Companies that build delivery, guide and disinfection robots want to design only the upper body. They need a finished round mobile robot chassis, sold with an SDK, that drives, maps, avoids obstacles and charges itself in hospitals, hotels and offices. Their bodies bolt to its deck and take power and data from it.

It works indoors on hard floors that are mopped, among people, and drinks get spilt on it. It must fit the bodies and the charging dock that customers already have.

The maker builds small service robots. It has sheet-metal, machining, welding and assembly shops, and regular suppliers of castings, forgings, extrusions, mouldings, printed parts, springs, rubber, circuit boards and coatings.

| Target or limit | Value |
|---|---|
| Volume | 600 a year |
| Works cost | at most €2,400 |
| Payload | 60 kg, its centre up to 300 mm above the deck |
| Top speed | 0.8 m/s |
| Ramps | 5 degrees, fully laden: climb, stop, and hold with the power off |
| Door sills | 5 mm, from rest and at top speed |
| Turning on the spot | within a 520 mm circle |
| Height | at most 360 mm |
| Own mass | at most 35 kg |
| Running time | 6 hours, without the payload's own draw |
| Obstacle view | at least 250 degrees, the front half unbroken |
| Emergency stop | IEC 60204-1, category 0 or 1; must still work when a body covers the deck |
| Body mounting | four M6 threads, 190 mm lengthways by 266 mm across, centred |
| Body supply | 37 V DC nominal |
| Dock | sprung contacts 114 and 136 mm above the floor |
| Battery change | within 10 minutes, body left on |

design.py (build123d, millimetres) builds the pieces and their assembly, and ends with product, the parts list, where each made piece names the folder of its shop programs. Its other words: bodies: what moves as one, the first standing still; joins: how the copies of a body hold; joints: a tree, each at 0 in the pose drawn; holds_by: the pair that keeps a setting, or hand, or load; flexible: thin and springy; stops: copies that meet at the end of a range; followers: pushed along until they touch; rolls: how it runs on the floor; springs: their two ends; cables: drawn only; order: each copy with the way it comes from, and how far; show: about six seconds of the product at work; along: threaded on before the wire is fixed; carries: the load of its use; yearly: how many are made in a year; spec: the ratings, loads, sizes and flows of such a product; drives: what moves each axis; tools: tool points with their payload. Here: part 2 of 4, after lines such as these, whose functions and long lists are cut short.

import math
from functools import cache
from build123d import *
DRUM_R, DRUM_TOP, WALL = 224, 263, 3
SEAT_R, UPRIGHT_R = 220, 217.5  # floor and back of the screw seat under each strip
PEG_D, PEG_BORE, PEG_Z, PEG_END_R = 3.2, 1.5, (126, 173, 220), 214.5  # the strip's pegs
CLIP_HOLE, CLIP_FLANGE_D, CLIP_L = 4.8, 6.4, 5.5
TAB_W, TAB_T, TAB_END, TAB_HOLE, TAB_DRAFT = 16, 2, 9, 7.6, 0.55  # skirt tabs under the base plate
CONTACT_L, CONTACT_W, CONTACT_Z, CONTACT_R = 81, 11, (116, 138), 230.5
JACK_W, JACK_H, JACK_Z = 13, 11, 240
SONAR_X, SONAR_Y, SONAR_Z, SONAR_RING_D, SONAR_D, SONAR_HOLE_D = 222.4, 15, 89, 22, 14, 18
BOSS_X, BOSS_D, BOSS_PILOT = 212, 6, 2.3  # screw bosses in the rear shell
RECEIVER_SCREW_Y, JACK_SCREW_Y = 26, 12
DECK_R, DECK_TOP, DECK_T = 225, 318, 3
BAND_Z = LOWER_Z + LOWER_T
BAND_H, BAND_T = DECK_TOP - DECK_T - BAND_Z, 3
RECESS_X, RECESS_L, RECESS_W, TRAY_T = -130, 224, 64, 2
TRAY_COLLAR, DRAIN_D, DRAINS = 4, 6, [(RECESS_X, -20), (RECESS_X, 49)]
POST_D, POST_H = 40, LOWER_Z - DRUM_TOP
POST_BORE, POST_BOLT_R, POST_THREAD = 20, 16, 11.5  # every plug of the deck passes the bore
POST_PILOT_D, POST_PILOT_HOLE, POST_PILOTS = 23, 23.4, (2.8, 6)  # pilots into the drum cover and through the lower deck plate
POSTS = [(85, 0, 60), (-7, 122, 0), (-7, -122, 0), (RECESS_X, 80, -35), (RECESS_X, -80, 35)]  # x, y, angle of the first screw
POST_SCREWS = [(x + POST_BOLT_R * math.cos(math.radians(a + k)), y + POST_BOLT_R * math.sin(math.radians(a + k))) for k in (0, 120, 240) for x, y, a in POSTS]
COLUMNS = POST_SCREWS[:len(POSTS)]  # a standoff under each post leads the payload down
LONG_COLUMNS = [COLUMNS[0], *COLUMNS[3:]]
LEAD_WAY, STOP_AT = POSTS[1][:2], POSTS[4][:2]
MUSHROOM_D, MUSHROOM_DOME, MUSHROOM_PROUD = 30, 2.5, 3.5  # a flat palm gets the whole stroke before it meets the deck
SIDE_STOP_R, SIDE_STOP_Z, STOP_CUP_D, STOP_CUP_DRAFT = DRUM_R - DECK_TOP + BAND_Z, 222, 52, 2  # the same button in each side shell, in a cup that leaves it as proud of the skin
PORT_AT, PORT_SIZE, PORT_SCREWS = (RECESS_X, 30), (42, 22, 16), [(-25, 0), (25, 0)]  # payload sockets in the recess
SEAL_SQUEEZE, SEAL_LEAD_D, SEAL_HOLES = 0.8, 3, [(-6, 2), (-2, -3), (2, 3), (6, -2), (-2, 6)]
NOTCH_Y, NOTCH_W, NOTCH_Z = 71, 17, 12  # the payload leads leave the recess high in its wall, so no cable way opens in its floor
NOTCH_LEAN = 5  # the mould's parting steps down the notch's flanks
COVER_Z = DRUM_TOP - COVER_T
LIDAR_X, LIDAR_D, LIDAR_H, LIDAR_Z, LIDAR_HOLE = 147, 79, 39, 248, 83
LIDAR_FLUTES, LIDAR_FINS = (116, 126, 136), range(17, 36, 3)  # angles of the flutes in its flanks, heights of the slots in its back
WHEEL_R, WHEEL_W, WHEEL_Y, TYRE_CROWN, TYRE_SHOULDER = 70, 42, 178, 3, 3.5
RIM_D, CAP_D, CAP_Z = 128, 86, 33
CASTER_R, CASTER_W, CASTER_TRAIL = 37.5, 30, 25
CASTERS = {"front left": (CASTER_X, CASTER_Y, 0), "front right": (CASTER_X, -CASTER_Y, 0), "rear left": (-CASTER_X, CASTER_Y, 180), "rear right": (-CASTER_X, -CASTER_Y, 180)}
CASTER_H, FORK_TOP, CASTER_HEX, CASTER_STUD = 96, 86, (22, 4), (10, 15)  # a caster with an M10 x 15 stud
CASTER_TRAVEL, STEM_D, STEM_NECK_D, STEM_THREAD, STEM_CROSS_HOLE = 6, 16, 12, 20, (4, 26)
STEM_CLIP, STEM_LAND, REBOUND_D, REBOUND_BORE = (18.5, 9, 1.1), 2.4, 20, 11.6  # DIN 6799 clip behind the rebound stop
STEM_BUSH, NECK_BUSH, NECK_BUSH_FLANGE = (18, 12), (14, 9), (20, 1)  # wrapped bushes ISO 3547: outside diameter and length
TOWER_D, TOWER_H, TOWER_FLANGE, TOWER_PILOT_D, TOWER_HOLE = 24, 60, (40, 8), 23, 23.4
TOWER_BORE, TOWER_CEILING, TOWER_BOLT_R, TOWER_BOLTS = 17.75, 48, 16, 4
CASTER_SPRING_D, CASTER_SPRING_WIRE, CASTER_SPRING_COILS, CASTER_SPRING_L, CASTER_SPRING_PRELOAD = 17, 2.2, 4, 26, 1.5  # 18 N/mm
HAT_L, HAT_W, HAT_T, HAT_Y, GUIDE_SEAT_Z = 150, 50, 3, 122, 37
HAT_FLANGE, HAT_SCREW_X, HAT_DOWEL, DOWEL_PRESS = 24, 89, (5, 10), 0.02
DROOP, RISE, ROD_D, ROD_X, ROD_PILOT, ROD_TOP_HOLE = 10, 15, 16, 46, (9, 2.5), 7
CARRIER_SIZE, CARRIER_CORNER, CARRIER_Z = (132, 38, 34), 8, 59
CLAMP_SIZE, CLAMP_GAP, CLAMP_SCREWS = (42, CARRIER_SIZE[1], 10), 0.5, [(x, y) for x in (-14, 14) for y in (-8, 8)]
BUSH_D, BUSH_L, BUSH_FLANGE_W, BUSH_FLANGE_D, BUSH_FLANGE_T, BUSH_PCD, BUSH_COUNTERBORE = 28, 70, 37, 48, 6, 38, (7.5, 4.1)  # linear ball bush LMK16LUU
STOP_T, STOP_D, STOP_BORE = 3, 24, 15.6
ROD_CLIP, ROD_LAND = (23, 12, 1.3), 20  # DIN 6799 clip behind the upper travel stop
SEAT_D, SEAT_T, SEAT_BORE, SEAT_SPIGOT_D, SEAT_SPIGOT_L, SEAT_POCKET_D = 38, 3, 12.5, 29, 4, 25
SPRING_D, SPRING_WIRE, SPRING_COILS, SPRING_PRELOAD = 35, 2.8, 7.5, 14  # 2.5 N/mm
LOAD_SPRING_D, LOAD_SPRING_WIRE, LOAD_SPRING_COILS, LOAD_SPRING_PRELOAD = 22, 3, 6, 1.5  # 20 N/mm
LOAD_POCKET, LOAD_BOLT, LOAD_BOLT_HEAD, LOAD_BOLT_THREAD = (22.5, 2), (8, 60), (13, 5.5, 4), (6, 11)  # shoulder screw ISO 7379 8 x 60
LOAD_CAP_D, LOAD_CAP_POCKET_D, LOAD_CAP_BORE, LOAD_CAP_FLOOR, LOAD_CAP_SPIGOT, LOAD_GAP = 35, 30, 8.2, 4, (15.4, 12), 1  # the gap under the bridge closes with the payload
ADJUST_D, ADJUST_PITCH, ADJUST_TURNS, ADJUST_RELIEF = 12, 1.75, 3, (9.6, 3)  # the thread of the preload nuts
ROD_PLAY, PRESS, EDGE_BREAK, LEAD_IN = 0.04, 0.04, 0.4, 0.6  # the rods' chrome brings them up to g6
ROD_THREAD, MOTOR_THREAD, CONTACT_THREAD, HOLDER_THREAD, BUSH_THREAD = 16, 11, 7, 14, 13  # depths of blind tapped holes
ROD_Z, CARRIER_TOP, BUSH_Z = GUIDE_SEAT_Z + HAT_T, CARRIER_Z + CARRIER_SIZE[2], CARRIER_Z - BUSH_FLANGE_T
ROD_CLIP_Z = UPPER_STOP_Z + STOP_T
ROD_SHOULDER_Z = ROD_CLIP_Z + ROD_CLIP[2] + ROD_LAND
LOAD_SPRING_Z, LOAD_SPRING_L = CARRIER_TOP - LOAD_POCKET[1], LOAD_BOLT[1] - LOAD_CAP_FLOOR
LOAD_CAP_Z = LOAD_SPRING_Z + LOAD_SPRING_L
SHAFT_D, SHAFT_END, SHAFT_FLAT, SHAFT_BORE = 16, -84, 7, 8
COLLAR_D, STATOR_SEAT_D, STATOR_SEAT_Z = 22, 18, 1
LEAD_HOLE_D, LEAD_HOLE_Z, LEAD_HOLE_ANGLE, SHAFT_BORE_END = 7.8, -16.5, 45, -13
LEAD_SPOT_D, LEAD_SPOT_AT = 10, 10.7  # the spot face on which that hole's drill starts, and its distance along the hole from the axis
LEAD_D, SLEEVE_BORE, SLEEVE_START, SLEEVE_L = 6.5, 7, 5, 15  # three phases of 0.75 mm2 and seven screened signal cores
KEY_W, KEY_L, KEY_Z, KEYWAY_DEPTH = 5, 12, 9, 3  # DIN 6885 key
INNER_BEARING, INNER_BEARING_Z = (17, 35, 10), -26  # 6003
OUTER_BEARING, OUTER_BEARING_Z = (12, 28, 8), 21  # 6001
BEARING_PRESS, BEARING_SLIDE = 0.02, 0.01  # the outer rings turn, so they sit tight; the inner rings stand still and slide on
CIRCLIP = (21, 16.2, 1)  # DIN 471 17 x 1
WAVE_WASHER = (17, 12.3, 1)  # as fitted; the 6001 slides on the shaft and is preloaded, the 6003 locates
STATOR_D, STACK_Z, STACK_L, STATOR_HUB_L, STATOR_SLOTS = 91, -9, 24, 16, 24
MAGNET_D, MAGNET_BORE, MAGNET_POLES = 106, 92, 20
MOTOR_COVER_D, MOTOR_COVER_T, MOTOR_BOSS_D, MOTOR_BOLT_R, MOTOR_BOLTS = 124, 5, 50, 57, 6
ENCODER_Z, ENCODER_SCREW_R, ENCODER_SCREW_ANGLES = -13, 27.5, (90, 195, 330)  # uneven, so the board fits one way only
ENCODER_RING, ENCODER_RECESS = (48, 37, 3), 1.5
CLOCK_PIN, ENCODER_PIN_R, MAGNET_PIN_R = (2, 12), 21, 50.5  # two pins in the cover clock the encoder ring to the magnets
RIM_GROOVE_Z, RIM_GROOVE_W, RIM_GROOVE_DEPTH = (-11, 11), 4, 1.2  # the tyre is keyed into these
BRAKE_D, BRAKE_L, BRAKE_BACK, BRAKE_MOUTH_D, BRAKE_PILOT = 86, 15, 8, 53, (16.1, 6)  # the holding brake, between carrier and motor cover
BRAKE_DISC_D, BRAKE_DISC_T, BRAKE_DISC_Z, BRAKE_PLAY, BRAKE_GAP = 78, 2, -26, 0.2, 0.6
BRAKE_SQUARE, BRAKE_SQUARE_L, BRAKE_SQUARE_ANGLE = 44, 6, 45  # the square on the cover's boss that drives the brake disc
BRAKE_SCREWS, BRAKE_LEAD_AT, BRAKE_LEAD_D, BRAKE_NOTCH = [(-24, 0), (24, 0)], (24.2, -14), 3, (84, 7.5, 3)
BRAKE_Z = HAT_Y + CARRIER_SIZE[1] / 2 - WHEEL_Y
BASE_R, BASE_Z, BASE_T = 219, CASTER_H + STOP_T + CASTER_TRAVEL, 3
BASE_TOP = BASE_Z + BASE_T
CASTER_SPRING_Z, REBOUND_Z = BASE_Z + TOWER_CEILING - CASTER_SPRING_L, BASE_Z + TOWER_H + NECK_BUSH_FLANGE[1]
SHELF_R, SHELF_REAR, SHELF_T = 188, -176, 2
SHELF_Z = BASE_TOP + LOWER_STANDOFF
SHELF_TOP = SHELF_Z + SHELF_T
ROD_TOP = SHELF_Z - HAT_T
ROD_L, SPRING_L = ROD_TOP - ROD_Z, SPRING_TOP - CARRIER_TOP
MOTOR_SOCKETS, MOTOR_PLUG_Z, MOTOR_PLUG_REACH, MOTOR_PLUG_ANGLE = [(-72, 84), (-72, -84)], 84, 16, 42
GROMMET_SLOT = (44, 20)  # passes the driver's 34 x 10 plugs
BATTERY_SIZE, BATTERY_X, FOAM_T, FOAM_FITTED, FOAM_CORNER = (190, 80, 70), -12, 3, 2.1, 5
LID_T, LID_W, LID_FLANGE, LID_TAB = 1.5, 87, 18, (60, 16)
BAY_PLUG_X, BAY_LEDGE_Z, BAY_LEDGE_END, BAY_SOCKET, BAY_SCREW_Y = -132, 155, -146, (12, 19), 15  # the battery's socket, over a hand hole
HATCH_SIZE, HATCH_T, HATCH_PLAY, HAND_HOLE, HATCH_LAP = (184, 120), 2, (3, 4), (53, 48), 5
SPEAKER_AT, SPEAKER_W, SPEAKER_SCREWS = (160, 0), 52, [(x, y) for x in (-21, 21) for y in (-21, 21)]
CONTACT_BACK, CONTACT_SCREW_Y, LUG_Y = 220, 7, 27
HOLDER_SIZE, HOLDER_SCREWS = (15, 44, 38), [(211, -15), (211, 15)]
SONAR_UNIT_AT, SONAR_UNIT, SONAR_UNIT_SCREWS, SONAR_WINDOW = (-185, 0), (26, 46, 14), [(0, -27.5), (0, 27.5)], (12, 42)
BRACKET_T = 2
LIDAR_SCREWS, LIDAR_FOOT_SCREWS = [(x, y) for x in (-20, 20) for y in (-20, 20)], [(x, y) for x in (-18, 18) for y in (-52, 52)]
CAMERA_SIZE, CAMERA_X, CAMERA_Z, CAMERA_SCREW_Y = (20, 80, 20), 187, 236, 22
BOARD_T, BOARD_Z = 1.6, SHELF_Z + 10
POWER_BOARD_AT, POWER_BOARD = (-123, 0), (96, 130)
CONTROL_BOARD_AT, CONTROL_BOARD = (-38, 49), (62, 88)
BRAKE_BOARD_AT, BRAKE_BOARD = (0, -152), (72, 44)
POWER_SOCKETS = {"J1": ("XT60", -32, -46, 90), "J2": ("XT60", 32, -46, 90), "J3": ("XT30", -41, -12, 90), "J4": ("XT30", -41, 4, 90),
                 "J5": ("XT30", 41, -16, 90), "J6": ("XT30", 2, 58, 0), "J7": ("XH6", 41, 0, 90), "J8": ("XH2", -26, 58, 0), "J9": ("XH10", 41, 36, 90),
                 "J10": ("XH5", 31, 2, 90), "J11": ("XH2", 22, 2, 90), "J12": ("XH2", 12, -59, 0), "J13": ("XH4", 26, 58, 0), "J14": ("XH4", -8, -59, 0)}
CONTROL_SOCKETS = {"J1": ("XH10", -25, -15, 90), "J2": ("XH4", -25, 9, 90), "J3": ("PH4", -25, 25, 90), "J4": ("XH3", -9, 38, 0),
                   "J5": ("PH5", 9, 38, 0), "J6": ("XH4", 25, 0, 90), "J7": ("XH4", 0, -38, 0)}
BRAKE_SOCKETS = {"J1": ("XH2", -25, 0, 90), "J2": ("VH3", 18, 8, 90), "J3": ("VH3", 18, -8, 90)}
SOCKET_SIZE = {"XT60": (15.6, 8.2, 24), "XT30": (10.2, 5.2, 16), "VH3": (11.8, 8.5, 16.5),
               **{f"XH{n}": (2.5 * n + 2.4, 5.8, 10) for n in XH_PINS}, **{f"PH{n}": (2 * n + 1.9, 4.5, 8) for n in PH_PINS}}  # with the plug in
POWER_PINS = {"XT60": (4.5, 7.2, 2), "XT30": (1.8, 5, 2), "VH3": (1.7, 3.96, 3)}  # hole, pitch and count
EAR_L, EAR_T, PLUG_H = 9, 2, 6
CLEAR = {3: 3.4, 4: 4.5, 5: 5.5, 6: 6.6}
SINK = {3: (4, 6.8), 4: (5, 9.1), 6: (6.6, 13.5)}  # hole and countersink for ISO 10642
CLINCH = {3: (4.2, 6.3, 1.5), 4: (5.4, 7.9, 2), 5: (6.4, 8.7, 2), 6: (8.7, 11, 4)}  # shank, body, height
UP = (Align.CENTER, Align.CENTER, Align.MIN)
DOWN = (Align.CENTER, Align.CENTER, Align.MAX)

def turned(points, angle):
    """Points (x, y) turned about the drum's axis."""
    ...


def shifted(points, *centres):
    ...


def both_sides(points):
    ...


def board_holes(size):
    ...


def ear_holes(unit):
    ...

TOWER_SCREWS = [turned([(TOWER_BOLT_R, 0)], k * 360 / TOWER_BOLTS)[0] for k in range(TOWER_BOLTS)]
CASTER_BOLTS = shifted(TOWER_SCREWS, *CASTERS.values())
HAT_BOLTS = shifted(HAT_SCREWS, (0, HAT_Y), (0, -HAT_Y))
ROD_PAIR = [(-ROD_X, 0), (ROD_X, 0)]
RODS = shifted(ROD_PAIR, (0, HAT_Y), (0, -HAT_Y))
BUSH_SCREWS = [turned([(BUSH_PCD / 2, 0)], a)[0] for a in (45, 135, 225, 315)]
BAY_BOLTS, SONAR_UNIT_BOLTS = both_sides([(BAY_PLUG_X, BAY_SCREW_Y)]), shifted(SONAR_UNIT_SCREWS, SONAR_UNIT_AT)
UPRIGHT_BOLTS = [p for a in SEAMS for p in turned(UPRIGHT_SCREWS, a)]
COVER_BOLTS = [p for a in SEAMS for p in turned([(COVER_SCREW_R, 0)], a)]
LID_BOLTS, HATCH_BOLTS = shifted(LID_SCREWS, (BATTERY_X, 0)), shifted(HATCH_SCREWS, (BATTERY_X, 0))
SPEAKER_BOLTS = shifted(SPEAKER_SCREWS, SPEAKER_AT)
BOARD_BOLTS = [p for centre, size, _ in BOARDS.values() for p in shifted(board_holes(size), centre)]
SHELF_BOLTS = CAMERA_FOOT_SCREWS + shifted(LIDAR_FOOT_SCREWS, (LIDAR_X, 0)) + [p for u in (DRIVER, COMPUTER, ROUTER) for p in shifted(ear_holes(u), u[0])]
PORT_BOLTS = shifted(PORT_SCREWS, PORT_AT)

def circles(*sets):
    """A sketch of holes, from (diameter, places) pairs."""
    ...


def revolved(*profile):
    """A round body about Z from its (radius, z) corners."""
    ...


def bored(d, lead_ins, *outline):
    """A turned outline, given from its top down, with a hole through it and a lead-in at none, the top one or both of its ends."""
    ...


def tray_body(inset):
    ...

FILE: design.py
def tray_notch():
    with BuildPart() as notch:
        with BuildSketch(Plane.XY.offset(NOTCH_Z)):
            with Locations((RECESS_W / 2, NOTCH_Y)):
                Rectangle(4 * TRAY_T, NOTCH_W)
        extrude(amount=BAND_H - NOTCH_Z, taper=-NOTCH_LEAN)
    return notch.part


def make_recess_tray():
    """Collars round its two openings lead a spill to the drains, which let it out over the drum cover."""
    openings, r, high = [(0, p[1]) for p in POSTS[3:]], POST_D / 2 + 1, TRAY_T + TRAY_COLLAR
    with BuildPart() as tray:
        add(tray_body(0))
        add(tray_body(TRAY_T), mode=Mode.SUBTRACT)
        with Locations(openings):
            Cone(r + 1.7, r + 1.5, high, align=UP)
            Cone(r, r + 0.2, high, align=UP, mode=Mode.SUBTRACT)
        extrude(circles((CLEAR[3], shifted(PORT_BOLTS, (-RECESS_X, 0))), (DRAIN_D, shifted(DRAINS, (-RECESS_X, 0)))), TRAY_T, mode=Mode.SUBTRACT)
        add(tray_notch(), mode=Mode.SUBTRACT)
    return tray.part


# ================================================================ suspension
# Turned outlines as (radius, z), from each end inward; grooves as (diameter, z, width).
ROD_R, ROD_SHOULDER = (ROD_D - ROD_PLAY) / 2, ROD_SHOULDER_Z - ROD_Z
ROD_HEAD = [(ADJUST_D / 2 - 1, ROD_L), (ADJUST_D / 2, ROD_L - 1), (ADJUST_D / 2, ROD_SHOULDER), (ROD_R - LEAD_IN, ROD_SHOULDER), (ROD_R, ROD_SHOULDER - LEAD_IN)]
ROD_FOOT = [(ROD_PILOT[0] / 2 - EDGE_BREAK, -ROD_PILOT[1]), (ROD_PILOT[0] / 2, EDGE_BREAK - ROD_PILOT[1]), (ROD_PILOT[0] / 2, 0), (ROD_R - LEAD_IN, 0), (ROD_R, LEAD_IN)]
ROD_GROOVES = [(ADJUST_RELIEF[0], ROD_SHOULDER, ADJUST_RELIEF[1]), (ROD_CLIP[1], ROD_CLIP_Z - ROD_Z - 0.05, ROD_CLIP[2] + 0.05)]
SEAT_L = SEAT_T + SEAT_SPIGOT_L
SEAT_SPIGOT = [(SEAT_SPIGOT_D / 2 - LEAD_IN, SEAT_L), (SEAT_SPIGOT_D / 2, SEAT_L - LEAD_IN), (SEAT_SPIGOT_D / 2, SEAT_T), (SEAT_D / 2, SEAT_T)]


def make_guide_rod():
    """Its upper end is threaded M12 for the preload nut."""
    with BuildPart() as rod:
        add(revolved((0, ROD_L), *ROD_HEAD, *ROD_FOOT[::-1], (0, -ROD_PILOT[1])))
        for d, z, width in ROD_GROOVES:
            add(Pos(0, 0, z) * ring(ROD_D + 1, d, width), mode=Mode.SUBTRACT)
        with Locations((0, 0, ROD_L), Pos(0, 0, -ROD_PILOT[1]) * Rot(180, 0, 0)):
            Hole(3, ROD_THREAD)
    return rod.part


def make_guide_bush():
    """A sealed, greased linear ball bush; its balls and seals are left out"""
    with BuildPart() as bush:
        with BuildSketch():
            Rectangle(BUSH_FLANGE_W, BUSH_FLANGE_W)
            Circle(BUSH_FLANGE_D / 2, mode=Mode.INTERSECT)
        extrude(amount=BUSH_FLANGE_T)
        Cylinder(BUSH_D / 2 - 0.01, BUSH_L, align=UP)
        Hole(ROD_D / 2)
        chamfer(bush.edges().group_by(Axis.Z)[-1], LEAD_IN)
        with Locations([Pos(*p) * Rot(180, 0, 0) for p in BUSH_SCREWS]):
            CounterBoreHole(CLEAR[4] / 2, BUSH_COUNTERBORE[0] / 2, BUSH_COUNTERBORE[1])
    return bush.part


def make_spring_seat():
    """Centres the spring under the preload nut; screwed right down, its pocket sits on the rod's shoulder."""
    with BuildPart() as seat:
        add(bored(SEAT_BORE, 0, *SEAT_SPIGOT, (SEAT_D / 2, 0)))
        with Locations((0, 0, SEAT_L)):
            Hole(SEAT_POCKET_D / 2, SEAT_SPIGOT_L)
    return seat.part


def ring(outside, bore, high):
    with BuildPart() as body:
        Cylinder(outside / 2, high, align=UP)
        Hole(bore / 2)
    return body.part


def make_travel_stop():
    return ring(STOP_D, STOP_BORE, STOP_T)


def make_spring():
    """A coil spring, drawn as the tube that it fills"""
    return ring(SPRING_D, SPRING_D - 2 * SPRING_WIRE, SPRING_L)


def make_load_spring():
    """Passes the wheel its share of the payload. A coil spring, drawn as the tube that it fills"""
    return ring(LOAD_SPRING_D, LOAD_SPRING_D - 2 * LOAD_SPRING_WIRE, LOAD_SPRING_L)


def make_caster_spring():
    """A coil spring, drawn as the tube that it fills"""
    return ring(CASTER_SPRING_D, CASTER_SPRING_D - 2 * CASTER_SPRING_WIRE, CASTER_SPRING_L)


def spigot(d, tip, shoulder, lead_in=LEAD_IN):
    """A round end's outline, from its chamfered tip to its shoulder."""
    return [(d / 2 - lead_in, tip), (d / 2, tip + math.copysign(lead_in, shoulder - tip)), (d / 2, shoulder)]


LOAD_CAP_H = ROD_TOP - LOAD_GAP - LOAD_CAP_Z
LOAD_CAP_FOOT = [*spigot(LOAD_CAP_SPIGOT[0], -LOAD_CAP_SPIGOT[1], 0), (LOAD_CAP_D / 2, 0)]
TOWER_FLANGE_TOP = BASE_T + TOWER_FLANGE[1]
TOWER_FOOT = [*spigot(TOWER_PILOT_D, 0, BASE_T), (TOWER_FLANGE[0] / 2, BASE_T)]
TOWER_HEAD = [*spigot(TOWER_D, TOWER_H, TOWER_FLANGE_TOP), (TOWER_FLANGE[0] / 2, TOWER_FLANGE_TOP)]
TOWER_SEAT = [(STEM_BUSH[0] / 2 + EDGE_BREAK, 0), (STEM_BUSH[0] / 2, EDGE_BREAK), (STEM_BUSH[0] / 2, STEM_BUSH[1])]
STEM_SHOULDER, STEM_CLIP_Z = CASTER_SPRING_Z - CASTER_H, REBOUND_Z + STOP_T - CASTER_H
STEM_L = STEM_CLIP_Z + STEM_CLIP[2] + STEM_LAND
STEM_FOOT = spigot(STEM_D - ROD_PLAY, 0, STEM_SHOULDER, EDGE_BREAK)[:2]
STEM_HEAD = [*spigot(STEM_NECK_D - ROD_PLAY, STEM_L, STEM_SHOULDER), *spigot(STEM_D - ROD_PLAY, STEM_SHOULDER, 0, EDGE_BREAK)[:2]]
STEM_GROOVE = (STEM_CLIP[1], STEM_CLIP_Z - 0.05, STEM_CLIP[2] + 0.05)


def make_spring_cap():
    """The load spring holds it against its bolt's head. Its rim meets the bridge, round the column's nut, as the frame sinks, and leaves it as the wheel droops."""
    with BuildPart() as cap:
        add(bored(LOAD_CAP_BORE, 2, *spigot(LOAD_CAP_D, LOAD_CAP_H, 0)[:2], *LOAD_CAP_FOOT[::-1]))
        with Locations((0, 0, LOAD_CAP_H)):
            Hole(LOAD_CAP_POCKET_D / 2, LOAD_CAP_H - LOAD_CAP_FLOOR)
    return cap.part


def make_caster_tower():
    """Guides a caster's stem in two bushes; the spring bears on the ceiling between them."""
    with BuildPart() as tower:
        add(revolved((0, TOWER_H), *TOWER_HEAD, *TOWER_FOOT[::-1], *TOWER_SEAT, (0, STEM_BUSH[1])))
        Hole(TOWER_BORE / 2, TOWER_CEILING)
        with Locations((0, 0, TOWER_H)):
            CounterSinkHole(NECK_BUSH[0] / 2, NECK_BUSH[0] / 2 + EDGE_BREAK, counter_sink_angle=90)
        with Locations(TOWER_SCREWS):
            Hole(2)
    return tower.part


def make_caster_stem():
    """The caster's stud is screwed in with thread lock, while a bar in the cross hole holds the stem."""
    with BuildPart() as stem:
        add(revolved((0, STEM_L), *STEM_HEAD, *STEM_FOOT[::-1], (0, 0)))
        add(Pos(0, 0, STEM_GROOVE[1]) * ring(STEM_D, STEM_GROOVE[0], STEM_GROOVE[2]), mode=Mode.SUBTRACT)
        Hole(CASTER_STUD[0] / 2, STEM_THREAD)
        with Locations(Pos(0, 0, STEM_CROSS_HOLE[1]) * Rot(0, 90, 0)):
            Hole(STEM_CROSS_HOLE[0] / 2)
    return stem.part


def make_rebound_stop():
    return ring(REBOUND_D, REBOUND_BORE, STOP_T)


CLAMP_TOP = WHEEL_R - SHAFT_FLAT
CLAMP_STEP = (CLAMP_SIZE[0] + 2 * CLAMP_GAP, CLAMP_TOP + CLAMP_GAP - CARRIER_Z)

def make_carrier():
    """Sits astride the motor shaft, so the wheel's load does not pass through the clamp's screws."""
    length, width, high = CARRIER_SIZE
    with BuildPart() as carrier:
        with BuildSketch():
            RectangleRounded(length, width, CARRIER_CORNER)
        extrude(amount=high)
        with BuildSketch(Plane.XZ):
            with Locations((0, WHEEL_R - CARRIER_Z - high / 2)):
                SlotCenterToCenter(high, SHAFT_D, rotation=90)
            Rectangle(CLAMP_STEP[0], 2 * CLAMP_STEP[1])
        extrude(amount=width, both=True, mode=Mode.SUBTRACT)
        with Locations([Pos(*p) * Rot(180, 0, 0) for p in ROD_PAIR]):
            CounterSinkHole(BUSH_D / 2, BUSH_D / 2 + LEAD_IN, counter_sink_angle=90)
        extrude(circles((4, shifted(BUSH_SCREWS, *ROD_PAIR))), BUSH_THREAD, mode=Mode.SUBTRACT)
        with Locations(CLAMP_SCREWS):
            Hole(CLEAR[5] / 2)
        with Locations((0, 0, high)):
            CounterBoreHole(LOAD_BOLT_THREAD[0] / 2, LOAD_POCKET[0] / 2, LOAD_POCKET[1])
        extrude(Plane.XZ * circles((CLEAR[4], shifted(BRAKE_SCREWS, (0, WHEEL_R - CARRIER_Z)))), width, both=True, mode=Mode.SUBTRACT)
    return carrier.part


def make_shaft_clamp():
    """Is drawn up against the motor shaft's flat by four M5 screws at 4 N m."""
    with BuildPart() as clamp:
        with BuildSketch():
            RectangleRounded(*CLAMP_SIZE[:2], 4)
            add(circles((5, CLAMP_SCREWS)), mode=Mode.SUBTRACT)
        extrude(amount=CLAMP_SIZE[2])
    return clamp.part


# ================================================================ hub motor
# Turned outlines as (radius, z), from the largest diameter toward each end.
COLLAR_Z, SHAFT_TIP = INNER_BEARING_Z + INNER_BEARING[2], OUTER_BEARING_Z + OUTER_BEARING[2]


def shoulders(start, *steps):
    """A shaft's outline from a shoulder at start: (diameter, end) for each seat, each with a lead-in."""
    outline = []
    for d, end in steps:
        outline += [(d / 2, start), (d / 2, end - math.copysign(0.8, end - start)), (d / 2 - 0.4, end)]
        start = end
    return outline


SHAFT_INBOARD = [(COLLAR_D / 2, COLLAR_Z), *shoulders(COLLAR_Z, (INNER_BEARING[0] - BEARING_SLIDE, INNER_BEARING_Z - 4))[:2], *shoulders(INNER_BEARING_Z - 4, (SHAFT_D - 0.04, SHAFT_END))]
SHAFT_OUTBOARD = [(COLLAR_D / 2, STATOR_SEAT_Z), *shoulders(STATOR_SEAT_Z, (STATOR_SEAT_D + PRESS, STATOR_SEAT_Z + STATOR_HUB_L), (16, OUTER_BEARING_Z - WAVE_WASHER[2]), (OUTER_BEARING[0] - BEARING_SLIDE, SHAFT_TIP))]
FLAT_Z, FLAT_L = HAT_Y - WHEEL_Y, CLAMP_SIZE[1] + 0.4
CIRCLIP_GROOVE = (CIRCLIP[1], INNER_BEARING_Z - CIRCLIP[2] - 0.1, CIRCLIP[2] + 0.1)
MAGNET_Z, MAGNET_L = STACK_Z - 1, STACK_L + 2
HUB_SEAT_R, COVER_SEAT_R = (OUTER_BEARING[1] - BEARING_PRESS) / 2, (INNER_BEARING[1] - BEARING_PRESS) / 2
HOUSING_INSIDE = [(MOTOR_COVER_D / 2 + 0.4, -WHEEL_W / 2), (MOTOR_COVER_D / 2, 0.4 - WHEEL_W / 2), (MOTOR_COVER_D / 2, COLLAR_Z),
                  (MAGNET_D / 2 + 0.6, COLLAR_Z), (MAGNET_D / 2, COLLAR_Z + 0.6), (MAGNET_D / 2, MAGNET_Z + MAGNET_L),
                  (MAGNET_D / 2 - 3, MAGNET_Z + MAGNET_L), (MAGNET_D / 2 - 3, OUTER_BEARING_Z),
                  (OUTER_BEARING[1] / 2 + 0.5, OUTER_BEARING_Z), (HUB_SEAT_R, OUTER_BEARING_Z + 0.5), (HUB_SEAT_R, SHAFT_TIP),
                  (11, SHAFT_TIP), (11, SHAFT_TIP + 1.5)]
HOUSING_CAP = [(CAP_D / 2, CAP_Z), (RIM_D / 2 - 2, WHEEL_W / 2 + 1), (RIM_D / 2 - 2, WHEEL_W / 2), (RIM_D / 2, WHEEL_W / 2)]
COVER_LIP_Z = INNER_BEARING_Z - 2
ENCODER_RING_Z, ENCODER_SEAT_R = COLLAR_Z - ENCODER_RECESS, ENCODER_RING[0] / 2 + 0.02
COVER_INSIDE = [(ENCODER_SEAT_R + 0.3, COLLAR_Z), (ENCODER_SEAT_R, COLLAR_Z - 0.3), (ENCODER_SEAT_R, ENCODER_RING_Z),
                (INNER_BEARING[1] / 2 + 0.5, ENCODER_RING_Z), (COVER_SEAT_R, ENCODER_RING_Z - 0.5), (COVER_SEAT_R, INNER_BEARING_Z), (15, INNER_BEARING_Z), (15, COVER_LIP_Z)]
CLOCK_PINS = [(0, ENCODER_PIN_R, COVER_LIP_Z), (0, MAGNET_PIN_R, MAGNET_Z + 2 - CLOCK_PIN[1])]
COVER_OUTSIDE = [(MOTOR_BOSS_D / 2 - 1, COVER_LIP_Z), (MOTOR_BOSS_D / 2, COVER_LIP_Z + 1), (MOTOR_BOSS_D / 2, COLLAR_Z - MOTOR_COVER_T),
                 (MOTOR_COVER_D / 2 - 0.03, COLLAR_Z - MOTOR_COVER_T), (MOTOR_COVER_D / 2 - 0.03, COLLAR_Z - 0.6), (MOTOR_COVER_D / 2 - 0.63, COLLAR_Z)]
MOTOR_SCREWS = [turned([(MOTOR_BOLT_R, 0)], k * 360 / MOTOR_BOLTS)[0] for k in range(MOTOR_BOLTS)]
ENCODER_SCREWS = [turned([(ENCODER_SCREW_R, 0)], a)[0] for a in ENCODER_SCREW_ANGLES]


def make_motor_shaft():
    with BuildPart() as shaft:
        add(revolved((SHAFT_BORE / 2, SHAFT_END), *SHAFT_INBOARD[::-1], *SHAFT_OUTBOARD, (0, SHAFT_TIP), (0, SHAFT_BORE_END), (SHAFT_BORE / 2, SHAFT_BORE_END)))
        add(Pos(0, 0, CIRCLIP_GROOVE[1]) * ring(COLLAR_D, CIRCLIP_GROOVE[0], CIRCLIP_GROOVE[2]), mode=Mode.SUBTRACT)
        with Locations((0, -SHAFT_FLAT, FLAT_Z)):
            Box(SHAFT_D, SHAFT_D, FLAT_L, align=(Align.CENTER, Align.MAX, Align.CENTER), mode=Mode.SUBTRACT)
        with BuildSketch(Plane.XZ.offset(STATOR_SEAT_D / 2 - KEYWAY_DEPTH)):
            with Locations((0, KEY_Z)):
                SlotOverall(KEY_L, KEY_W, rotation=90)
        extrude(amount=KEY_W, mode=Mode.SUBTRACT)
        with Locations(Pos(0, 0, LEAD_HOLE_Z) * Rot(LEAD_HOLE_ANGLE, 0, 0)):
            Cylinder(LEAD_HOLE_D / 2, COLLAR_D, align=UP, mode=Mode.SUBTRACT)
            with Locations((0, 0, LEAD_SPOT_AT)):
                Cylinder(LEAD_SPOT_D / 2, COLLAR_D, align=UP, mode=Mode.SUBTRACT)
    return shaft.part


def rim_grooves():
    return [Pos(0, 0, z - RIM_GROOVE_W / 2) * ring(RIM_D + 1, RIM_D - 2 * RIM_GROOVE_DEPTH, RIM_GROOVE_W) for z in RIM_GROOVE_Z]


def make_rotor_housing():
    with BuildPart() as housing:
        add(revolved(*HOUSING_INSIDE, (0, HOUSING_INSIDE[-1][1]), (0, CAP_Z), *HOUSING_CAP, (RIM_D / 2, -WHEEL_W / 2)))
        add(rim_grooves(), mode=Mode.SUBTRACT)
        extrude(Plane.XY.offset(COLLAR_Z) * circles((3, MOTOR_SCREWS)), MOTOR_THREAD, mode=Mode.SUBTRACT)
    return housing.part


def make_motor_cover():
    """Four flats on its boss drive the brake disc, which floats along them."""
    with BuildPart() as square:
        Box(BRAKE_SQUARE, BRAKE_SQUARE, BRAKE_SQUARE_L, align=UP, rotation=(0, 0, BRAKE_SQUARE_ANGLE))
        chamfer(square.edges().group_by(Axis.Z)[0], LEAD_IN)
    with BuildPart() as flats:
        Cylinder(BRAKE_MOUTH_D / 2, BRAKE_SQUARE_L, align=UP)
        add(square.part, mode=Mode.SUBTRACT)
    with BuildPart() as cover:
        add(revolved(*COVER_INSIDE, *COVER_OUTSIDE))
        add(Pos(0, 0, COVER_LIP_Z) * flats.part, mode=Mode.SUBTRACT)
        with Locations([(x, y, COLLAR_Z) for x, y, _ in CLOCK_PINS]):
            Hole((CLOCK_PIN[0] - DOWEL_PRESS) / 2)
        with Locations([Pos(*p, COLLAR_Z - MOTOR_COVER_T) * Rot(180, 0, 0) for p in MOTOR_SCREWS]):
            CounterSinkHole(CLEAR[3] / 2, SINK[3][1] / 2, counter_sink_angle=90)
    return cover.part


def make_tyre():
    """Vulcanised onto the blasted and primed rim, and keyed into its grooves."""
    half = WHEEL_W / 2
    with BuildPart() as tyre:
        with BuildSketch(Plane.XZ) as section:
            with BuildLine():
                ThreePointArc((WHEEL_R - TYRE_CROWN, -half), (WHEEL_R, 0), (WHEEL_R - TYRE_CROWN, half))
                Polyline((WHEEL_R - TYRE_CROWN, half), (RIM_D / 2, half), (RIM_D / 2, -half), (WHEEL_R - TYRE_CROWN, -half))
            make_face()
            fillet(section.vertices().group_by(Axis.X)[-1], TYRE_SHOULDER)
        revolve(axis=Axis.Z)
        add(rim_grooves())
    return tyre.part


# ================================================================ boards
def bare_board(size, sockets):
    with BuildPart() as board:
        with BuildSketch():
            Rectangle(*size)
            add(circles((3.2, board_holes(size))), mode=Mode.SUBTRACT)
        extrude(amount=BOARD_T)
        for kind, x, y, angle in sockets.values():
            if kind in POWER_PINS:
                d, pitch, count = POWER_PINS[kind]
                with Locations(Pos(x, y) * Rot(0, 0, angle)):
                    with GridLocations(pitch, 0, count, 1):
                        Hole(d / 2)
    return board.part


def make_power_board():
    return bare_board(POWER_BOARD, POWER_SOCKETS)


def make_control_board():
    return bare_board(CONTROL_BOARD, CONTROL_SOCKETS)


def make_brake_board():
    return bare_board(BRAKE_BOARD, BRAKE_SOCKETS)


# ================================================================ bought parts
def make_stator():
    with BuildPart() as stator:
        with BuildSketch(Plane.XY.offset(STACK_Z)):
            Circle(STATOR_D / 2)
            with PolarLocations(STATOR_D / 2, STATOR_SLOTS, 180 / STATOR_SLOTS):
                Rectangle(26, 1.4, mode=Mode.SUBTRACT)
            Circle(24, mode=Mode.SUBTRACT)
        extrude(amount=STACK_L)
        with Locations((0, 0, STACK_Z + STACK_L / 2)):
            with PolarLocations(37.5, STATOR_SLOTS):
                Box(10, 6.6, STACK_L + 8)
        with BuildSketch(Plane.XY.offset(STATOR_SEAT_Z)):
            Circle(26)
            Circle(STATOR_SEAT_D / 2, mode=Mode.SUBTRACT)
            Rectangle(KEY_W, STATOR_SEAT_D / 2 + 2.3, align=(Align.CENTER, Align.MAX), mode=Mode.SUBTRACT)
        extrude(amount=STATOR_HUB_L)
        extrude(Plane.XY.offset(ENCODER_Z + BOARD_T) * circles((6, ENCODER_SCREWS)), 3)
        extrude(Plane.XY.offset(ENCODER_Z + BOARD_T) * circles((3, ENCODER_SCREWS)), 7, mode=Mode.SUBTRACT)
    return stator.part


def make_magnet_ring():
    """A notch over the first north pole takes the cover's pin; the cover goes on before the ring's adhesive sets."""
    with BuildPart() as magnets:
        add(ring(MAGNET_D - 0.1, MAGNET_BORE + 6, MAGNET_L))
        chamfer(magnets.edges().filter_by(GeomType.CIRCLE).group_by(SortBy.RADIUS)[-1], 0.6)
        with PolarLocations(MAGNET_BORE / 2 + 1.75, MAGNET_POLES):
            Box(3.5, 12.5, MAGNET_L, align=UP)
        with Locations((0, MAGNET_PIN_R + 1)):
            Box(CLOCK_PIN[0] + 0.1, 5, 3, align=UP, mode=Mode.SUBTRACT)
    return magnets.part


def make_encoder_ring():
    """A hole at the index of its commutation track takes the cover's pin."""
    with BuildPart() as track:
        add(ring(*ENCODER_RING))
        extrude(circles((CLOCK_PIN[0] + 0.1, [(0, ENCODER_PIN_R)])), ENCODER_RECESS + 0.3, mode=Mode.SUBTRACT)
    return track.part


def make_encoder_board():
    with BuildPart() as board:
        add(ring(62, 36, BOARD_T))
        with Locations(ENCODER_SCREWS):
            Hole(1.6)
        with Locations((21, 0)):
            Box(4, 4, 0.9, align=DOWN)
    return board.part


def make_lead_bush():
    r = SHAFT_BORE / 2 + 0.1
    return bored(LEAD_D + 0.2, 0, (r - 0.5, 8), (r, 7), (r, 0), (r + 2, 0), (r + 2, -2))


def make_circlip():
    """Its lugs are left out"""
    with BuildPart() as clip:
        add(ring(*CIRCLIP))
        with Locations((0, CIRCLIP[0] / 2)):
            Box(2, CIRCLIP[0], CIRCLIP[2], align=UP, mode=Mode.SUBTRACT)
    return clip.part


def make_key():
    with BuildPart() as key:
        with BuildSketch(Plane.XZ):
            SlotOverall(KEY_L, KEY_W, rotation=90)
        extrude(amount=KEY_W)
    return key.part


def bearing_ring(size, outer):
    """One ring of a sealed ball bearing; balls and seals are left out"""
    bore, outside, width = size
    split_d = bore + 0.32 * (outside - bore)
    with BuildPart() as race:
        add(ring(outside, split_d + 0.4, width) if outer else ring(split_d, bore, width))
        chamfer(race.edges().filter_by(GeomType.CIRCLE).group_by(SortBy.RADIUS)[-1 if outer else 0], 0.3)
    return race.part


def make_brake_body():
    """Springs clamp the disc between armature and end plate until the coil draws the armature back. These are drawn as one, released and without the linings"""
    with BuildPart() as body:
        with Locations((0, 0, BRAKE_Z)):
            Cylinder(BRAKE_D / 2, BRAKE_L, align=UP)
        for d, start in ((BRAKE_PILOT[0], 0), (COLLAR_D, BRAKE_PILOT[1]), (BRAKE_MOUTH_D, BRAKE_BACK)):
            with Locations((0, 0, BRAKE_Z + start)):
                Cylinder(d / 2, BRAKE_L, align=UP, mode=Mode.SUBTRACT)
        chamfer(body.edges().filter_by(GeomType.CIRCLE).group_by(SortBy.RADIUS)[0], EDGE_BREAK)
        with Locations((0, 0, BRAKE_DISC_Z - BRAKE_GAP)):
            Cylinder(BRAKE_DISC_D / 2 + 1, BRAKE_DISC_T + 2 * BRAKE_GAP, align=UP, mode=Mode.SUBTRACT)
        extrude(Plane.XY.offset(BRAKE_Z) * circles((4, BRAKE_SCREWS)), BRAKE_BACK, mode=Mode.SUBTRACT)
    return body.part


def make_brake_disc():
    with BuildPart() as disc:
        with BuildSketch(Plane.XY.offset(BRAKE_DISC_Z)):
            Circle(BRAKE_DISC_D / 2)
        extrude(amount=BRAKE_DISC_T)
        with BuildSketch(Plane.XY.offset(BRAKE_DISC_Z)):
            Rectangle(BRAKE_SQUARE + BRAKE_PLAY, BRAKE_SQUARE + BRAKE_PLAY, rotation=BRAKE_SQUARE_ANGLE)
            Circle(MOTOR_BOSS_D / 2 + 0.5, mode=Mode.INTERSECT)
        extrude(amount=BRAKE_DISC_T, mode=Mode.SUBTRACT)
    return disc.part


def make_stem_bush():
    outside, length = STEM_BUSH
    with BuildPart() as bush:
        add(ring(outside + PRESS, STEM_D + PRESS, length))
        chamfer(bush.edges().filter_by(GeomType.CIRCLE).group_by(SortBy.RADIUS)[0], 0.2)
    return bush.part


def make_neck_bush():
    (outside, length), (flange, t) = NECK_BUSH, NECK_BUSH_FLANGE
    return bored(STEM_NECK_D + PRESS, 1, (flange / 2, t), (flange / 2, 0), *spigot(outside + PRESS, t - length, 0, EDGE_BREAK)[::-1])


def make_load_bolt():
    (d, length), (head, high, key), (thread_d, thread_l) = LOAD_BOLT, LOAD_BOLT_HEAD, LOAD_BOLT_THREAD
    with BuildPart() as bolt:
        add(revolved((0, -thread_l), *spigot(thread_d, -thread_l, 0), (d / 2, 0), (d / 2, length), *spigot(head, length + high, length)[::-1], (0, length + high)))
        with BuildSketch(Plane.XY.offset(length + high)):
            RegularPolygon(key / 2, 6, major_radius=False)
        extrude(amount=-3.3, mode=Mode.SUBTRACT)
    return bolt.part


def make_caster_plate():
    """The top plate of the swivel race, with its hexagon and stud."""
    race = CASTER_H - CASTER_HEX[1]
    with BuildPart() as plate:
        add(revolved((0, race), (26, race), (26, FORK_TOP + 3), (24, FORK_TOP), (6, FORK_TOP), (6, FORK_TOP - 2.6), (14, FORK_TOP - 2.6), (14, FORK_TOP - 6), (0, FORK_TOP - 6)))
        with BuildSketch(Plane.XY.offset(race)):
            RegularPolygon(CASTER_HEX[0] / 2, 6, major_radius=False)
        extrude(amount=CASTER_HEX[1])
        add(revolved((0, CASTER_H + CASTER_STUD[1]), *spigot(CASTER_STUD[0], CASTER_H + CASTER_STUD[1], CASTER_H, 1), (0, CASTER_H)))
    return plate.part


def make_caster_fork():
    """The pressed fork with its M8 axle bolt and nut; the wheel trails toward +X."""
    t, leg, tail = 2.5, 21.5, CASTER_TRAIL + 10
    with BuildPart() as fork:
        for inset, mode in ((0, Mode.ADD), (t, Mode.SUBTRACT)):
            with BuildSketch():
                with BuildLine():
                    r = 27 - inset
                    ThreePointArc((0, r), (-r - 2, 0), (0, -r))
                    Polyline((0, -r), (15, inset - leg), (tail + inset, inset - leg), (tail + inset, leg - inset), (15, leg - inset), (0, r))
                make_face()
            extrude(amount=FORK_TOP - inset, mode=mode)
        with BuildSketch(Plane.XY.offset(CASTER_R + 8)):
            with Locations(Pos(CASTER_TRAIL, leg), Pos(CASTER_TRAIL, -leg) * Rot(0, 0, 180)):
                Trapezoid(17, 2.5, 40, align=(Align.CENTER, Align.MIN))
        extrude(amount=34)
        with BuildSketch(Plane.XZ) as side:
            Polygon((tail, 25), (tail, FORK_TOP), (-30, FORK_TOP), (-30, 82), (11, 25), align=None)
            fillet(side.vertices().group_by(Axis.Y)[0], 9)
        extrude(amount=30, both=True, mode=Mode.INTERSECT)
        with Locations(Pos(CASTER_TRAIL, 0, CASTER_R) * Rot(90, 0, 0)):
            Cylinder(4, 2 * leg)
        for s in (1, -1):
            with BuildSketch(Plane.XZ.offset(s * leg)):
                with Locations((CASTER_TRAIL, CASTER_R)):
                    Circle(6.5)
            extrude(amount=s * 8)
            chamfer(fork.edges().group_by(Axis.Y)[0 if s > 0 else -1], 1)
    return fork.part


def make_caster_wheel():
    half, hub = CASTER_W / 2, 18.7
    with BuildPart() as wheel:
        with BuildSketch(Plane.XZ):
            with BuildLine():
                ThreePointArc((27, -half), (CASTER_R, 0), (27, half))
                Polyline((27, half), (25, half - 1), (11, half + 0.5), (8, hub), (4.05, hub), (4.05, -hub), (8, -hub), (11, -half - 0.5), (25, 1 - half), (27, -half))
            make_face()
        revolve(axis=Axis.Z)
    return wheel.part


def make_battery():
    with BuildPart() as pack:
        Box(*BATTERY_SIZE, align=UP)
        fillet(pack.edges(), 4)
    return pack.part


def boxed(unit):
    """A flanged electronics case with cooling grooves and its plugs in."""
    _, (length, width, high), _, plugs = unit
    with BuildPart() as case:
        Box(length - 2 * EAR_L, width, high, align=UP)
        fillet(case.edges().filter_by(Axis.Z), 3)
        with Locations([(0, s * width / 2, z) for s in (-1, 1) for z in range(6, high - 2, 4)]):
            Box(length, 4, 2, mode=Mode.SUBTRACT)
        with BuildSketch():
            RectangleRounded(length, width, 3)
            add(circles((CLEAR[3], ear_holes(unit))), mode=Mode.SUBTRACT)
        extrude(amount=EAR_T)
        for x, y, a, b in plugs.values():
            with Locations((x, y, high)):
                Box(a, b, PLUG_H, align=UP)
    return case.part


def socket(kind):
    """A keyed board socket with the lead's plug in it."""
    with BuildPart() as body:
        Box(*SOCKET_SIZE[kind], align=UP)
        chamfer(body.edges().filter_by(Axis.Z).group_by(Axis.X)[0], SOCKET_SIZE[kind][1] / 4)
    return body.part


def make_lidar():
    r = LIDAR_D / 2
    with BuildPart() as lidar:
        add(revolved((0, 0), (r, 0), (r, 13), (r - 0.6, 13), (r - 0.6, 14), (r, 14), (r, LIDAR_H), (0, LIDAR_H)))
        fillet(lidar.edges().group_by(Axis.Z)[-1], 1.5)
        with Locations([Rot(0, 0, s * a) * Pos(r, 0, LIDAR_FINS[0] - 1) for s in (1, -1) for a in LIDAR_FLUTES]):
            Box(2, 3.5, LIDAR_FINS[-1] - LIDAR_FINS[0] + 2, align=UP, mode=Mode.SUBTRACT)
        with Locations([(-r, 0, z) for z in LIDAR_FINS]):
            Box(9, LIDAR_D, 1.5, mode=Mode.SUBTRACT)
        extrude(circles((3, LIDAR_SCREWS)), 8, mode=Mode.SUBTRACT)
    return lidar.part


def make_depth_camera():
    deep, wide, high = CAMERA_SIZE
    with BuildPart() as camera:
        with BuildSketch(Plane.YZ):
            RectangleRounded(wide, high, 6)
        extrude(amount=deep)
        extrude(Plane.YZ.offset(deep) * circles((9, [(-24, 0), (-6, 0), (24, 0)])), -1, mode=Mode.SUBTRACT)
        extrude(Plane.YZ * circles((3, [(-CAMERA_SCREW_Y, 0), (CAMERA_SCREW_Y, 0)])), 8, mode=Mode.SUBTRACT)
    return camera.part


def make_speaker():
    with BuildPart() as speaker:
        with BuildSketch():
            RectangleRounded(SPEAKER_W, SPEAKER_W, 4)
            add(circles((CLEAR[3], SPEAKER_SCREWS), (44, [(0, 0)])), mode=Mode.SUBTRACT)
        extrude(amount=2)
        add(revolved((22, 2), (24, 2), (14, 12), (16, 12), (16, 21), (0, 21), (0, 7), (8, 9)))
    return speaker.part


def make_dock_receiver():
    with BuildPart() as receiver:
        with BuildSketch(Plane.YZ):
            RectangleRounded(2 * RECEIVER_SCREW_Y + 9, 30, 3)
            add(circles((3.2, [(-RECEIVER_SCREW_Y, 0), (RECEIVER_SCREW_Y, 0)])), mode=Mode.SUBTRACT)
        extrude(amount=-2)
        with Locations((4, -9, 0), (4, 0, 0), (4, 9, 0), (-5, 0, 0)):
            Box(8, 6, 7)
    return receiver.part


def make_charging_jack():
    """Takes a 5.5 x 2.1 barrel plug."""
    nose = DRUM_R - 0.6 - BOSS_X
    with BuildPart() as jack:
        with BuildSketch(Plane.YZ):
            SlotOverall(2 * JACK_SCREW_Y + 9, 9)
            add(circles((3.2, [(-JACK_SCREW_Y, 0), (JACK_SCREW_Y, 0)])), mode=Mode.SUBTRACT)
        extrude(amount=-2)
        with Locations((nose, 0, 0)):
            Box(nose + 6, JACK_W - 0.8, JACK_H - 0.8, align=(Align.MAX, Align.CENTER, Align.CENTER))
        with BuildSketch(Plane.YZ.offset(nose)):
            Circle(3)
            Circle(1, mode=Mode.SUBTRACT)
        extrude(amount=-9, mode=Mode.SUBTRACT)
    return jack.part


def make_sonar():
    return revolved((0, 0), (SONAR_D / 2 - 0.5, 0), (SONAR_D / 2, -0.5), (SONAR_D / 2, -10), (3, -10), (3, -14), (0, -14))


def make_sonar_module():
    """Pulses the two transducers and times their echoes; their plugs are in, and hang through the base plate."""
    with BuildPart() as unit:
        with BuildSketch():
            RectangleRounded(SONAR_UNIT[0], SONAR_UNIT[1] + 2 * EAR_L, 3)
            add(circles((CLEAR[3], SONAR_UNIT_SCREWS)), mode=Mode.SUBTRACT)
        extrude(amount=EAR_T)
        Box(*SONAR_UNIT, align=UP)
        with Locations((0, -SONAR_Y), (0, SONAR_Y)):
            Box(*SOCKET_SIZE["XH2"][:2], PLUG_H, align=DOWN)
    return unit.part


def make_payload_port():
    """XT30 power, RJ45, micro USB and the stop loop, facing along the recess; a bridging plug closes the loop until a body brings its own stop button."""
    wide, deep, high = PORT_SIZE
    with BuildPart() as port:
        with BuildSketch():
            RectangleRounded(wide + 16, deep, 3)
            add(circles((CLEAR[3], PORT_SCREWS)), mode=Mode.SUBTRACT)
        extrude(amount=EAR_T)
        Box(wide, deep, high, align=UP)
        for x, a, b, mode in ((-16, 5.2, 10.2, Mode.SUBTRACT), (-4.5, 11.8, 10, Mode.SUBTRACT), (6, 2.6, 7.5, Mode.SUBTRACT), (15, 7, 7, Mode.ADD)):
            with Locations((x, -deep / 2, high - 6.5)):
                Box(a, 20, b, mode=mode)
    return port.part


def make_cable_seal():
    r = POST_BORE / 2 + SEAL_SQUEEZE
    with BuildPart() as seal:
        add(revolved((0, 1), (POST_PILOT_D / 2, 1), (POST_PILOT_D / 2, 0), (r, 0), (r, -6), (r - 1.2, -8), (0, -8)))
        with Locations(SEAL_HOLES):
            Hole(SEAL_LEAD_D / 2)
    return seal.part


def make_battery_socket():
    """A flanged XT60 socket with the battery's plug in it from below."""
    with BuildPart() as body:
        with BuildSketch():
            RectangleRounded(16, 2 * BAY_SCREW_Y + 8, 4)
            add(circles((CLEAR[3], both_sides([(0, BAY_SCREW_Y)]))), mode=Mode.SUBTRACT)
        extrude(amount=EAR_T)
        Box(BAY_SOCKET[0] - 0.8, BAY_SOCKET[1] - 0.8, 2 * PLUG_H)
        Box(*SOCKET_SIZE["XT60"], align=DOWN, rotation=(0, 0, 90))
    return body.part


def make_motor_socket():
    """Is set into the base plate from above with its lead on; the flange lies at z = 0."""
    return revolved((0, 16), (7.5, 16), (7.5, 2), (11, 2), (11, 0), (8, 0), (8, -13), (0, -13))


def make_motor_plug():
    """An elbow with a coupling nut; z = 0 is the lead's axis."""
    top = BASE_Z - 4 - MOTOR_PLUG_Z
    with BuildPart() as elbow:
        add(revolved((0, -8), (6, -8), (8, -6), (8, top - 10), (10, top - 10), (10, top), (8, top), (8, top - 6), (0, top - 6)))
        extrude(Plane.YZ * circles((11, [(0, 0)])), MOTOR_PLUG_REACH)
    return elbow.part


def button_body(bezel, high, dish, stroke):
    """A 16 mm panel switch; its panel face lies at z = 0."""
    return revolved((0, -24), (7.4, -24), (7.4, -10), (8, -10), (8, 0), (bezel / 2, 0), (bezel / 2, high - 0.8), (bezel / 2 - 0.8, high), (8.1, high), (8.1, high - dish),
                    (4.1, high - dish), (4.1, -3), (5.6, -3), (5.6, -5 - stroke), (0, -5 - stroke))


def button_cap(d, low, high, edge):
    with BuildPart() as cap:
        add(revolved((0, -5), (5.5, -5), (5.5, -3), (4, -3), (4, low), (d / 2, low), (d / 2, high), (0, high)))
        fillet(cap.edges().group_by(Axis.Z)[-1], edge)
    return cap.part


def make_stop_button():
    """The domed mushroom screws onto its plunger, after the post screws under it are in."""
    r, crown = MUSHROOM_D / 2, DECK_TOP + MUSHROOM_PROUD - BAND_Z
    with BuildPart() as cap:
        with BuildSketch(Plane.XZ) as section:
            with BuildLine():
                Polyline((0, crown), (0, 22), (5, 22), (5, 16), (8, 16), (r, 19), (r, crown - MUSHROOM_DOME))
                TangentArc((0, crown), (r, crown - MUSHROOM_DOME), tangent=(1, 0))
            make_face()
            fillet(section.vertices().group_by(Axis.X)[-1].sort_by(Axis.Y)[-1], 2)
        revolve(axis=Axis.Z)
    return cap.part


def make_shelf_grommet():
    length, width = GROMMET_SLOT
    with BuildPart() as body:
        for z, high, lip in ((-1.5, 1.5, 3), (0, SHELF_T, 0), (SHELF_T, 1.5, 3)):
            with BuildSketch(Plane.XY.offset(z)):
                SlotOverall(length + lip, width + lip)
                SlotOverall(length - 4, width - 4, mode=Mode.SUBTRACT)
            extrude(amount=high)
    return body.part


def make_strip_clip():
    """A barbed tube of spring steel; its barbs are drawn as a tight bore"""
    r, flange = CLIP_HOLE / 2 + 0.05, CLIP_FLANGE_D / 2
    return bored(PEG_D - 0.2, 0, (flange, 0.3), (flange, 0), (r, 0), (r, 1.5 - CLIP_L), (r - 0.5, -CLIP_L))


def dowel(d, length):
    with BuildPart() as pin:
        Cylinder(d / 2, length, align=UP)
        chamfer(pin.edges().filter_by(GeomType.CIRCLE), d / 10)
    return pin.part


def hexagon(flats, high, bore):
    with BuildPart() as body:
        with BuildSketch():
            RegularPolygon(flats / 2, 6, major_radius=False)
            Circle(bore / 2, mode=Mode.SUBTRACT)
        extrude(amount=high)
    return body.part


def make_preload_nut():
    """ISO 7040 M12, with a nylon insert."""
    with BuildPart() as nut:
        add(hexagon(18, 10.8, ADJUST_D))
        add(revolved((ADJUST_D / 2, 10.8), (8.4, 10.8), (7.2, 14.4), (ADJUST_D / 2, 14.4)))
    return nut.part


def standoff(length, male):
    with BuildPart() as body:
        with BuildSketch():
            RegularPolygon(4, 6, major_radius=False)
        extrude(amount=length)
        with Locations((0, 0, length)):
            Hole(2, 12)
        if male:
            Cylinder(2, 8, align=DOWN)
        else:
            Hole(2, 12)
    return body.part


@cache
def clinch_nut(d):
    shank, body, high = CLINCH[d]
    return revolved((d / 2, -0.9), (shank / 2, -0.9), (shank / 2, 0), (body / 2, 0), (body / 2, high), (d / 2, high))

HEADS = {"ISO4762": {3: (5.5, 3, 2.5), 4: (7, 4, 3), 5: (8.5, 5, 4), 6: (10, 6, 5)},
         "ISO7380": {3: (5.7, 1.65, 2), 4: (7.6, 2.2, 2.5), 5: (9.5, 2.75, 3), 6: (10.5, 3.3, 4)},
         "ISO10642": {3: (6.72, 0, 2), 4: (8.96, 0, 2.5)},
         "TAPPING": {2.9: (5.5, 2.4, 2)},
         "flanged": {6: (13.6, 3.3, 4)},
         "shoulder": {3: (7.5, 1.65, 2), 4: (11, 2.2, 2.5)}}  # diameter, height, key
SHOULDERS = {3: (5, SEAT_R - UPRIGHT_R), 4: (7, TAB_T)}  # diameter and length; they seat on the steel, so the panels bear none of the screws' preload


@cache
def screw(standard, d, length):
    across, high, key = HEADS[standard][d]
    r, head = d / 2, across / 2
    crown = {"ISO4762": [(r, 0), (head, 0), (head, 0.9 * high), (0.9 * head, high)], "ISO10642": [(r, r - head), (head, 0)]}.get(
        standard, [(r, 0), (head, 0), (head, 0.15 * high), (0.9 * head, 0.45 * high), (0.5 * head, high)])
    with BuildPart() as body:
        add(revolved((0, -length), (0.8 * r, -length), (r, 0.2 * r - length), *crown, (0, high)))
        if standard == "shoulder":
            Cylinder(SHOULDERS[d][0] / 2, SHOULDERS[d][1], align=DOWN)
        with BuildSketch(Plane.XY.offset(high)):
            RegularPolygon(key / 2, 6, major_radius=False)
        extrude(amount=-0.4 * d, mode=Mode.SUBTRACT)
    return body.part


# ================================================================ places
FLIP, REAR = Rot(180, 0, 0), Rot(0, 0, 180)
OUTWARD, INWARD = Rot(0, 90, 0), Rot(0, -90, 0)  # a screw's head toward +X, toward -X
SIDES = {"left": Rot(0, 0, 0), "right": Rot(0, 0, 180)}
HUBS = [side * Pos(0, WHEEL_Y, WHEEL_R) * Rot(-90, 0, 180) for side in SIDES.values()]
SWIVELS = [Pos(x, y) * Rot(0, 0, a) for x, y, a in CASTERS.values()]
SONARS = [REAR * Pos(SONAR_X, y, SONAR_Z) * OUTWARD for y in (-SONAR_Y, SONAR_Y)]
HOLDER_BACK, LUG_T, LUG_REACH, LUG_WASHER = CONTACT_BACK - HOLDER_SIZE[0], 0.8, 8, (7, 3.2, 0.5)
LUGS = [REAR * Pos(CONTACT_BACK, LUG_Y, z) * INWARD * Rot(0, 0, 90) for z in CONTACT_Z]
MOTOR_PLUGS = [Pos(x, y, MOTOR_PLUG_Z) * Rot(0, 0, -math.copysign(MOTOR_PLUG_ANGLE, y)) for x, y in MOTOR_SOCKETS]
POST_PLACES = [Pos(x, y, DRUM_TOP) * Rot(0, 0, a) for x, y, a in POSTS]
STOP_STROKE, POWER_STROKE = 3, 2
SIDE_STOPS = [side * Rot(0, 0, 90) * Pos(SIDE_STOP_R, 0, SIDE_STOP_Z) * OUTWARD for side in SIDES.values()]
STOP_PLACES = [Pos(*STOP_AT, BAND_Z), *SIDE_STOPS]


def make_ring_lug():
    with BuildPart() as lug:
        with BuildSketch():
            with Locations((LUG_REACH / 2, 0)):
                SlotCenterToCenter(LUG_REACH, 6.5)
            Circle(1.6, mode=Mode.SUBTRACT)
        extrude(amount=LUG_T)
        with Locations((LUG_REACH, 0)):
            Cylinder(2.2, 8, align=UP)
    return lug.part


def at(points, z, turn=Rot(0, 0, 0)):
    return [Pos(p[0], p[1], z) * turn for p in points]


# name: standard, diameter, length, places
SCREWS = {
    "Column screw": ("ISO10642", 4, 10, at(LONG_COLUMNS, BASE_Z + 0.07, FLIP)),
    "Caster screw": ("ISO7380", 4, 10, at(CASTER_BOLTS, BASE_Z, FLIP)),
    "Upright screw": ("ISO7380", 5, 8, at(UPRIGHT_BOLTS, BASE_Z, FLIP)),
    "Rod screw": ("flanged", 6, 10, at(RODS, GUIDE_SEAT_Z, FLIP) + at(RODS, SHELF_Z)),
    "Bridge screw": ("ISO4762", 5, 12, at(HAT_BOLTS, BASE_Z - HAT_T, FLIP)),
    "Clamp screw": ("ISO4762", 5, 40, at(shifted(CLAMP_SCREWS, (0, HAT_Y), (0, -HAT_Y)), CARRIER_TOP)),
    "Bush screw": ("ISO4762", 4, 10, at(shifted(BUSH_SCREWS, *RODS), BUSH_Z + BUSH_COUNTERBORE[1], FLIP)),
    "Motor screw": ("ISO10642", 3, 12, [hub * p for hub in HUBS for p in at(MOTOR_SCREWS, COLLAR_Z - MOTOR_COVER_T + 0.04, FLIP)]),
    "Brake screw": ("ISO4762", 4, 45, [hub * p for hub in HUBS for p in at(BRAKE_SCREWS, BRAKE_Z - CARRIER_SIZE[1], FLIP)]),
    "Encoder screw": ("ISO7380", 3, 6, [hub * p for hub in HUBS for p in at(ENCODER_SCREWS, ENCODER_Z, FLIP)]),
    "Battery cover screw": ("ISO10642", 4, 8, at(LID_BOLTS, BASE_Z + 0.07, FLIP)),
    "Hatch screw": ("ISO7380", 4, 10, at(HATCH_BOLTS, BASE_Z - HATCH_T, FLIP)),
    "Speaker screw": ("ISO7380", 3, 5, at(SPEAKER_BOLTS, BASE_TOP + 2)),
    "Module screw": ("ISO7380", 3, 5, at(SONAR_UNIT_BOLTS, BASE_TOP + EAR_T)),
    "Socket screw": ("ISO7380", 3, 6, at(BAY_BOLTS, BAY_LEDGE_Z + LID_T + EAR_T)),
    "Contact screw": ("ISO4762", 3, 20, [REAR * Pos(HOLDER_BACK - LUG_WASHER[2], s * CONTACT_SCREW_Y, z) * INWARD for z in CONTACT_Z for s in (-1, 1)]),
    "Lug screw": ("ISO4762", 3, 6, [lug * Pos(0, 0, LUG_T + LUG_WASHER[2]) for lug in LUGS]),
    "Holder screw": ("ISO7380", 4, 12, at(turned(HOLDER_SCREWS, 180), BASE_Z, FLIP)),
    "Board screw": ("ISO7380", 3, 6, at(BOARD_BOLTS, BOARD_Z + BOARD_T)),
    "Shelf screw": ("ISO7380", 3, 6, at(SHELF_BOLTS, SHELF_TOP + EAR_T)),
    "Lidar screw": ("ISO7380", 3, 8, at(shifted(LIDAR_SCREWS, (LIDAR_X, 0)), LIDAR_Z - BRACKET_T, FLIP)),
    "Camera screw": ("ISO7380", 3, 8, at(both_sides([(CAMERA_X - BRACKET_T, CAMERA_SCREW_Y)]), CAMERA_Z, INWARD)),
    "Cover screw": ("ISO10642", 3, 8, at(COVER_BOLTS, DRUM_TOP - 0.04)),
    "Post screw": ("ISO4762", 4, 40, at(COLUMNS, BAND_Z)),
    "Short post screw": ("ISO7380", 4, 10, at(POST_SCREWS[len(POSTS):], COVER_Z, FLIP) + at(POST_SCREWS[len(POSTS):], BAND_Z)),
